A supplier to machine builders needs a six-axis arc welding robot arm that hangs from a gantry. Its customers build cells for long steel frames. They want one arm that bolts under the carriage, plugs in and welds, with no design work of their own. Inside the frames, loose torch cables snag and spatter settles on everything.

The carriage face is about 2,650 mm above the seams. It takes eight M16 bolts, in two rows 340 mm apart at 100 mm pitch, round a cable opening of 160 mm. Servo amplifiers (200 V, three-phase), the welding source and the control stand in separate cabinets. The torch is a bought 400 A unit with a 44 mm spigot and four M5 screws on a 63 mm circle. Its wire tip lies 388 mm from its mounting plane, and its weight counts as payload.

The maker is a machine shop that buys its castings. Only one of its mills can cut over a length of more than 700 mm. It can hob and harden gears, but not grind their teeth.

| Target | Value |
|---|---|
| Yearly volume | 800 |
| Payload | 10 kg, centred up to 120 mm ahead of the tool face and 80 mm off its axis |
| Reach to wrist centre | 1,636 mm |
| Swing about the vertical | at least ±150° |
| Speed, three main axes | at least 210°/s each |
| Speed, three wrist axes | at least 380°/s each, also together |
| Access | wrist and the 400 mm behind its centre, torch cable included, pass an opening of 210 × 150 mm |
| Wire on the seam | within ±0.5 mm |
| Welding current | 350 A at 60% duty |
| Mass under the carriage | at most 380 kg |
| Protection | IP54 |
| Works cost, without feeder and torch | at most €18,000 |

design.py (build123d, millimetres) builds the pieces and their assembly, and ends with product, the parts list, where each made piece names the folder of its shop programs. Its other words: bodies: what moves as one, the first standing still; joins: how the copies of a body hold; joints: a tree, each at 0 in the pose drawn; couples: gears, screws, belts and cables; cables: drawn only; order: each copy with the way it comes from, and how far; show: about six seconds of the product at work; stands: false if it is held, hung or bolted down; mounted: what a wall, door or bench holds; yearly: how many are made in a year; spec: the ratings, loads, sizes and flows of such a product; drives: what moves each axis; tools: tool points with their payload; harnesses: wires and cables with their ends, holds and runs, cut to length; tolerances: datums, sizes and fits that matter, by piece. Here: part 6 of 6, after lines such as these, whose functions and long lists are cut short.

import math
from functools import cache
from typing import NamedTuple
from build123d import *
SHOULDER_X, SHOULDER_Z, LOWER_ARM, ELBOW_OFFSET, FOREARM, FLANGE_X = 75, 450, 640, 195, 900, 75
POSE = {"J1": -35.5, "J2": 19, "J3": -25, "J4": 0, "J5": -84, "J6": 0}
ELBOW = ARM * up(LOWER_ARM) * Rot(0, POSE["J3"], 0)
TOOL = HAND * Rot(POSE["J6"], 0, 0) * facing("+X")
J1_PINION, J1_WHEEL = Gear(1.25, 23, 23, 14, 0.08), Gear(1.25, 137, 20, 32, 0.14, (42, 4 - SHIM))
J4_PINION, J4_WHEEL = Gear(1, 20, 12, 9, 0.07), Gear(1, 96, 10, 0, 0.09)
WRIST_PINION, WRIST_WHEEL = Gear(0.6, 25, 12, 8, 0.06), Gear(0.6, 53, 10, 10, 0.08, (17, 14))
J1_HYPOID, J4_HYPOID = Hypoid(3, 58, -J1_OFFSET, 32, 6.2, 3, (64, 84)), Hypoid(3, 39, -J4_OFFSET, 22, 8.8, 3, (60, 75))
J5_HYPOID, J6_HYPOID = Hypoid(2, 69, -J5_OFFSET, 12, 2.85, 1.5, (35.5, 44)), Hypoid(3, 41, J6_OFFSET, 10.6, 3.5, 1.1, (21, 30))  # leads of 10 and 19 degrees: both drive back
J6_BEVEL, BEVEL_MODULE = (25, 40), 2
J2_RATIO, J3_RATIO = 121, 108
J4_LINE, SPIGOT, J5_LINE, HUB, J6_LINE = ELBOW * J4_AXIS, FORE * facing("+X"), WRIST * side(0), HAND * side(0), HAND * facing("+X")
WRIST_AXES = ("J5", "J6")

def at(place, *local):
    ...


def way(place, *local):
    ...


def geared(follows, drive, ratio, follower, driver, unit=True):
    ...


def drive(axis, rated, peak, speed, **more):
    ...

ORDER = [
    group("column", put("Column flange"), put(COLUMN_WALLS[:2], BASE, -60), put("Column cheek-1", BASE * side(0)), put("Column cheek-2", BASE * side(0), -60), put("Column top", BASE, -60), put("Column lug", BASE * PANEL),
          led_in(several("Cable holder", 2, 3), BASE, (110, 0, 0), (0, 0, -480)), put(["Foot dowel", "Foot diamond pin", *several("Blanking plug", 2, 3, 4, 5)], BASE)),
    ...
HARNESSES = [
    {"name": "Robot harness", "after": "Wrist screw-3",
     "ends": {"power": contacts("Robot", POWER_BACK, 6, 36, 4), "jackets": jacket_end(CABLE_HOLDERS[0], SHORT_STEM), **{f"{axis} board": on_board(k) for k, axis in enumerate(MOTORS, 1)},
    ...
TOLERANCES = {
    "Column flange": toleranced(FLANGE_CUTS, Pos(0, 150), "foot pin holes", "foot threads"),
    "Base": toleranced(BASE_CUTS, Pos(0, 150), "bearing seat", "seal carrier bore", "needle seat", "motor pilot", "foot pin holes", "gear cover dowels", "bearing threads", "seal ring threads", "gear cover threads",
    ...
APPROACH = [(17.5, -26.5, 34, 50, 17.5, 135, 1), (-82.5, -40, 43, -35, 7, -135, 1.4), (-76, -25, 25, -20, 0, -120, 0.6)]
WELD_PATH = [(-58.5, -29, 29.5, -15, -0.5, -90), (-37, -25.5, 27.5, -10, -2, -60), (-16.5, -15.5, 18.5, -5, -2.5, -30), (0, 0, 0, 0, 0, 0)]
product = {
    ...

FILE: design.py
    # The hypoid and bevel sets are bought as lapped pairs, and run in the robot's own bearings; shims behind pinion and ring set their contact and their backlash.
    "couples": [geared("J1 pinion", "J1", -J1_HYPOID.teeth / J1_HYPOID.starts, "J1 hypoid pinion", "J1 hypoid ring"),
                geared("J1 rotor", "J1 pinion", -J1_WHEEL.teeth / J1_PINION.teeth, "J1 motor pinion", "J1 wheel", False),
                geared("J2 rotor", "J2", J2_RATIO, "J2 reducer input", "J2 reducer case"),
                geared("J3 rotor", "J3", -J3_RATIO, "J3 reducer input", "J3 reducer case"),
                geared("J4 pinion", "J4", -J4_HYPOID.teeth / J4_HYPOID.starts, "J4 wheel with hypoid pinion", "J4 hypoid ring"),
                geared("J4 rotor", "J4 pinion", J4_WHEEL.teeth / J4_PINION.teeth, "J4 motor pinion", "J4 wheel with hypoid pinion", False),
                geared("J5 pinion", "J5", J5_HYPOID.teeth / J5_HYPOID.starts, "J5 hypoid pinion", "J5 hypoid ring"),
                geared("J6 transfer", "J6", -J6_BEVEL[1] / J6_BEVEL[0], "J6 bevel pinion", "J6 bevel ring", False),
                geared("J6 pinion", "J6 transfer", -J6_HYPOID.teeth / J6_HYPOID.starts, "J6 hypoid pinion", "J6 hypoid ring"),
                *(geared(f"{axis} rotor", f"{axis} pinion", -WRIST_WHEEL.teeth / WRIST_PINION.teeth, f"Wrist motor pinion-{k}", f"Wrist wheel-{k}", False) for k, axis in enumerate(WRIST_AXES, 1))],
    "drives": [drive("J1", 380, 900, 260), drive("J2", 750, 1500, 240), drive("J3", 245, 610, 260), drive("J4", 55, 140, 430), drive("J5", 26, 60, 450), drive("J6", 15, 30, 720, **{"with": "J5"})],
    "tools": [{"on": "Tool flange-1", "at": at(TOOL, 0, 0, FLANGE_X), "payload_kg": 10}],
    "order": ORDER,
    "tolerances": TOLERANCES,
    # All rails come from the controller and the welding source, which stand in cabinets of their own; the controller's two-channel stop cuts the drives and drops the brakes.
    # 200 V three-phase, up to 13.3 A lasting and twice that in short peaks, from the six servo amplifiers: robot cable, robot socket, one 6-core cable of the robot harness to each motor.
    # 24 V, 0.5 A each, from the brake outputs: two cores of the same cables to the six brakes.
    # 5 V, 0.9 A, and six serial pairs from the axis control: robot socket, encoder link, encoder board, one screened cable to each encoder.
    # Earth: the lead from the gantry ends on the base, which is bonded to the connector plate, and that to the robot socket's shell; each motor has its own core.
    # The drain wire of each screen (SCREEN) goes to a plane of the board, whose four spacers stand on bare spots of the plate.
    # 6 V, under 1 mA, from the battery box: battery lead, fuse and diode on the encoder board, the fifth core of each encoder cable.
    # Welding current (350 A at 60%), 42 V 4 A for the feeder, 24 V 0.5 A for the valves, tachometer, collision switch, gas and air: welding supply, welding package, torch cable.
    "harnesses": HARNESSES,
    "cables": [{"d": 13, "finish": "black plastic", "through": [["elbow", at(J4_LINE, 0, 0, -340), way(ELBOW, -1, 0, 0)], ["base", at(ELBOW, -1450, 0, -330), way(ELBOW, -1, 0, -0.6)]]}],
    "show": [*({"move": dict(zip(POSE, angles)), "seconds": seconds} for *angles, seconds in APPROACH), *({"move": dict(zip(POSE, angles)), "seconds": 0.8, "steady": True} for angles in WELD_PATH)],
    "stands": False,
    "mounted": ["Column top-1"],
    "spec": {"grams": 333000, "volts": 200, "watts": 1000, "ip": 54},
}
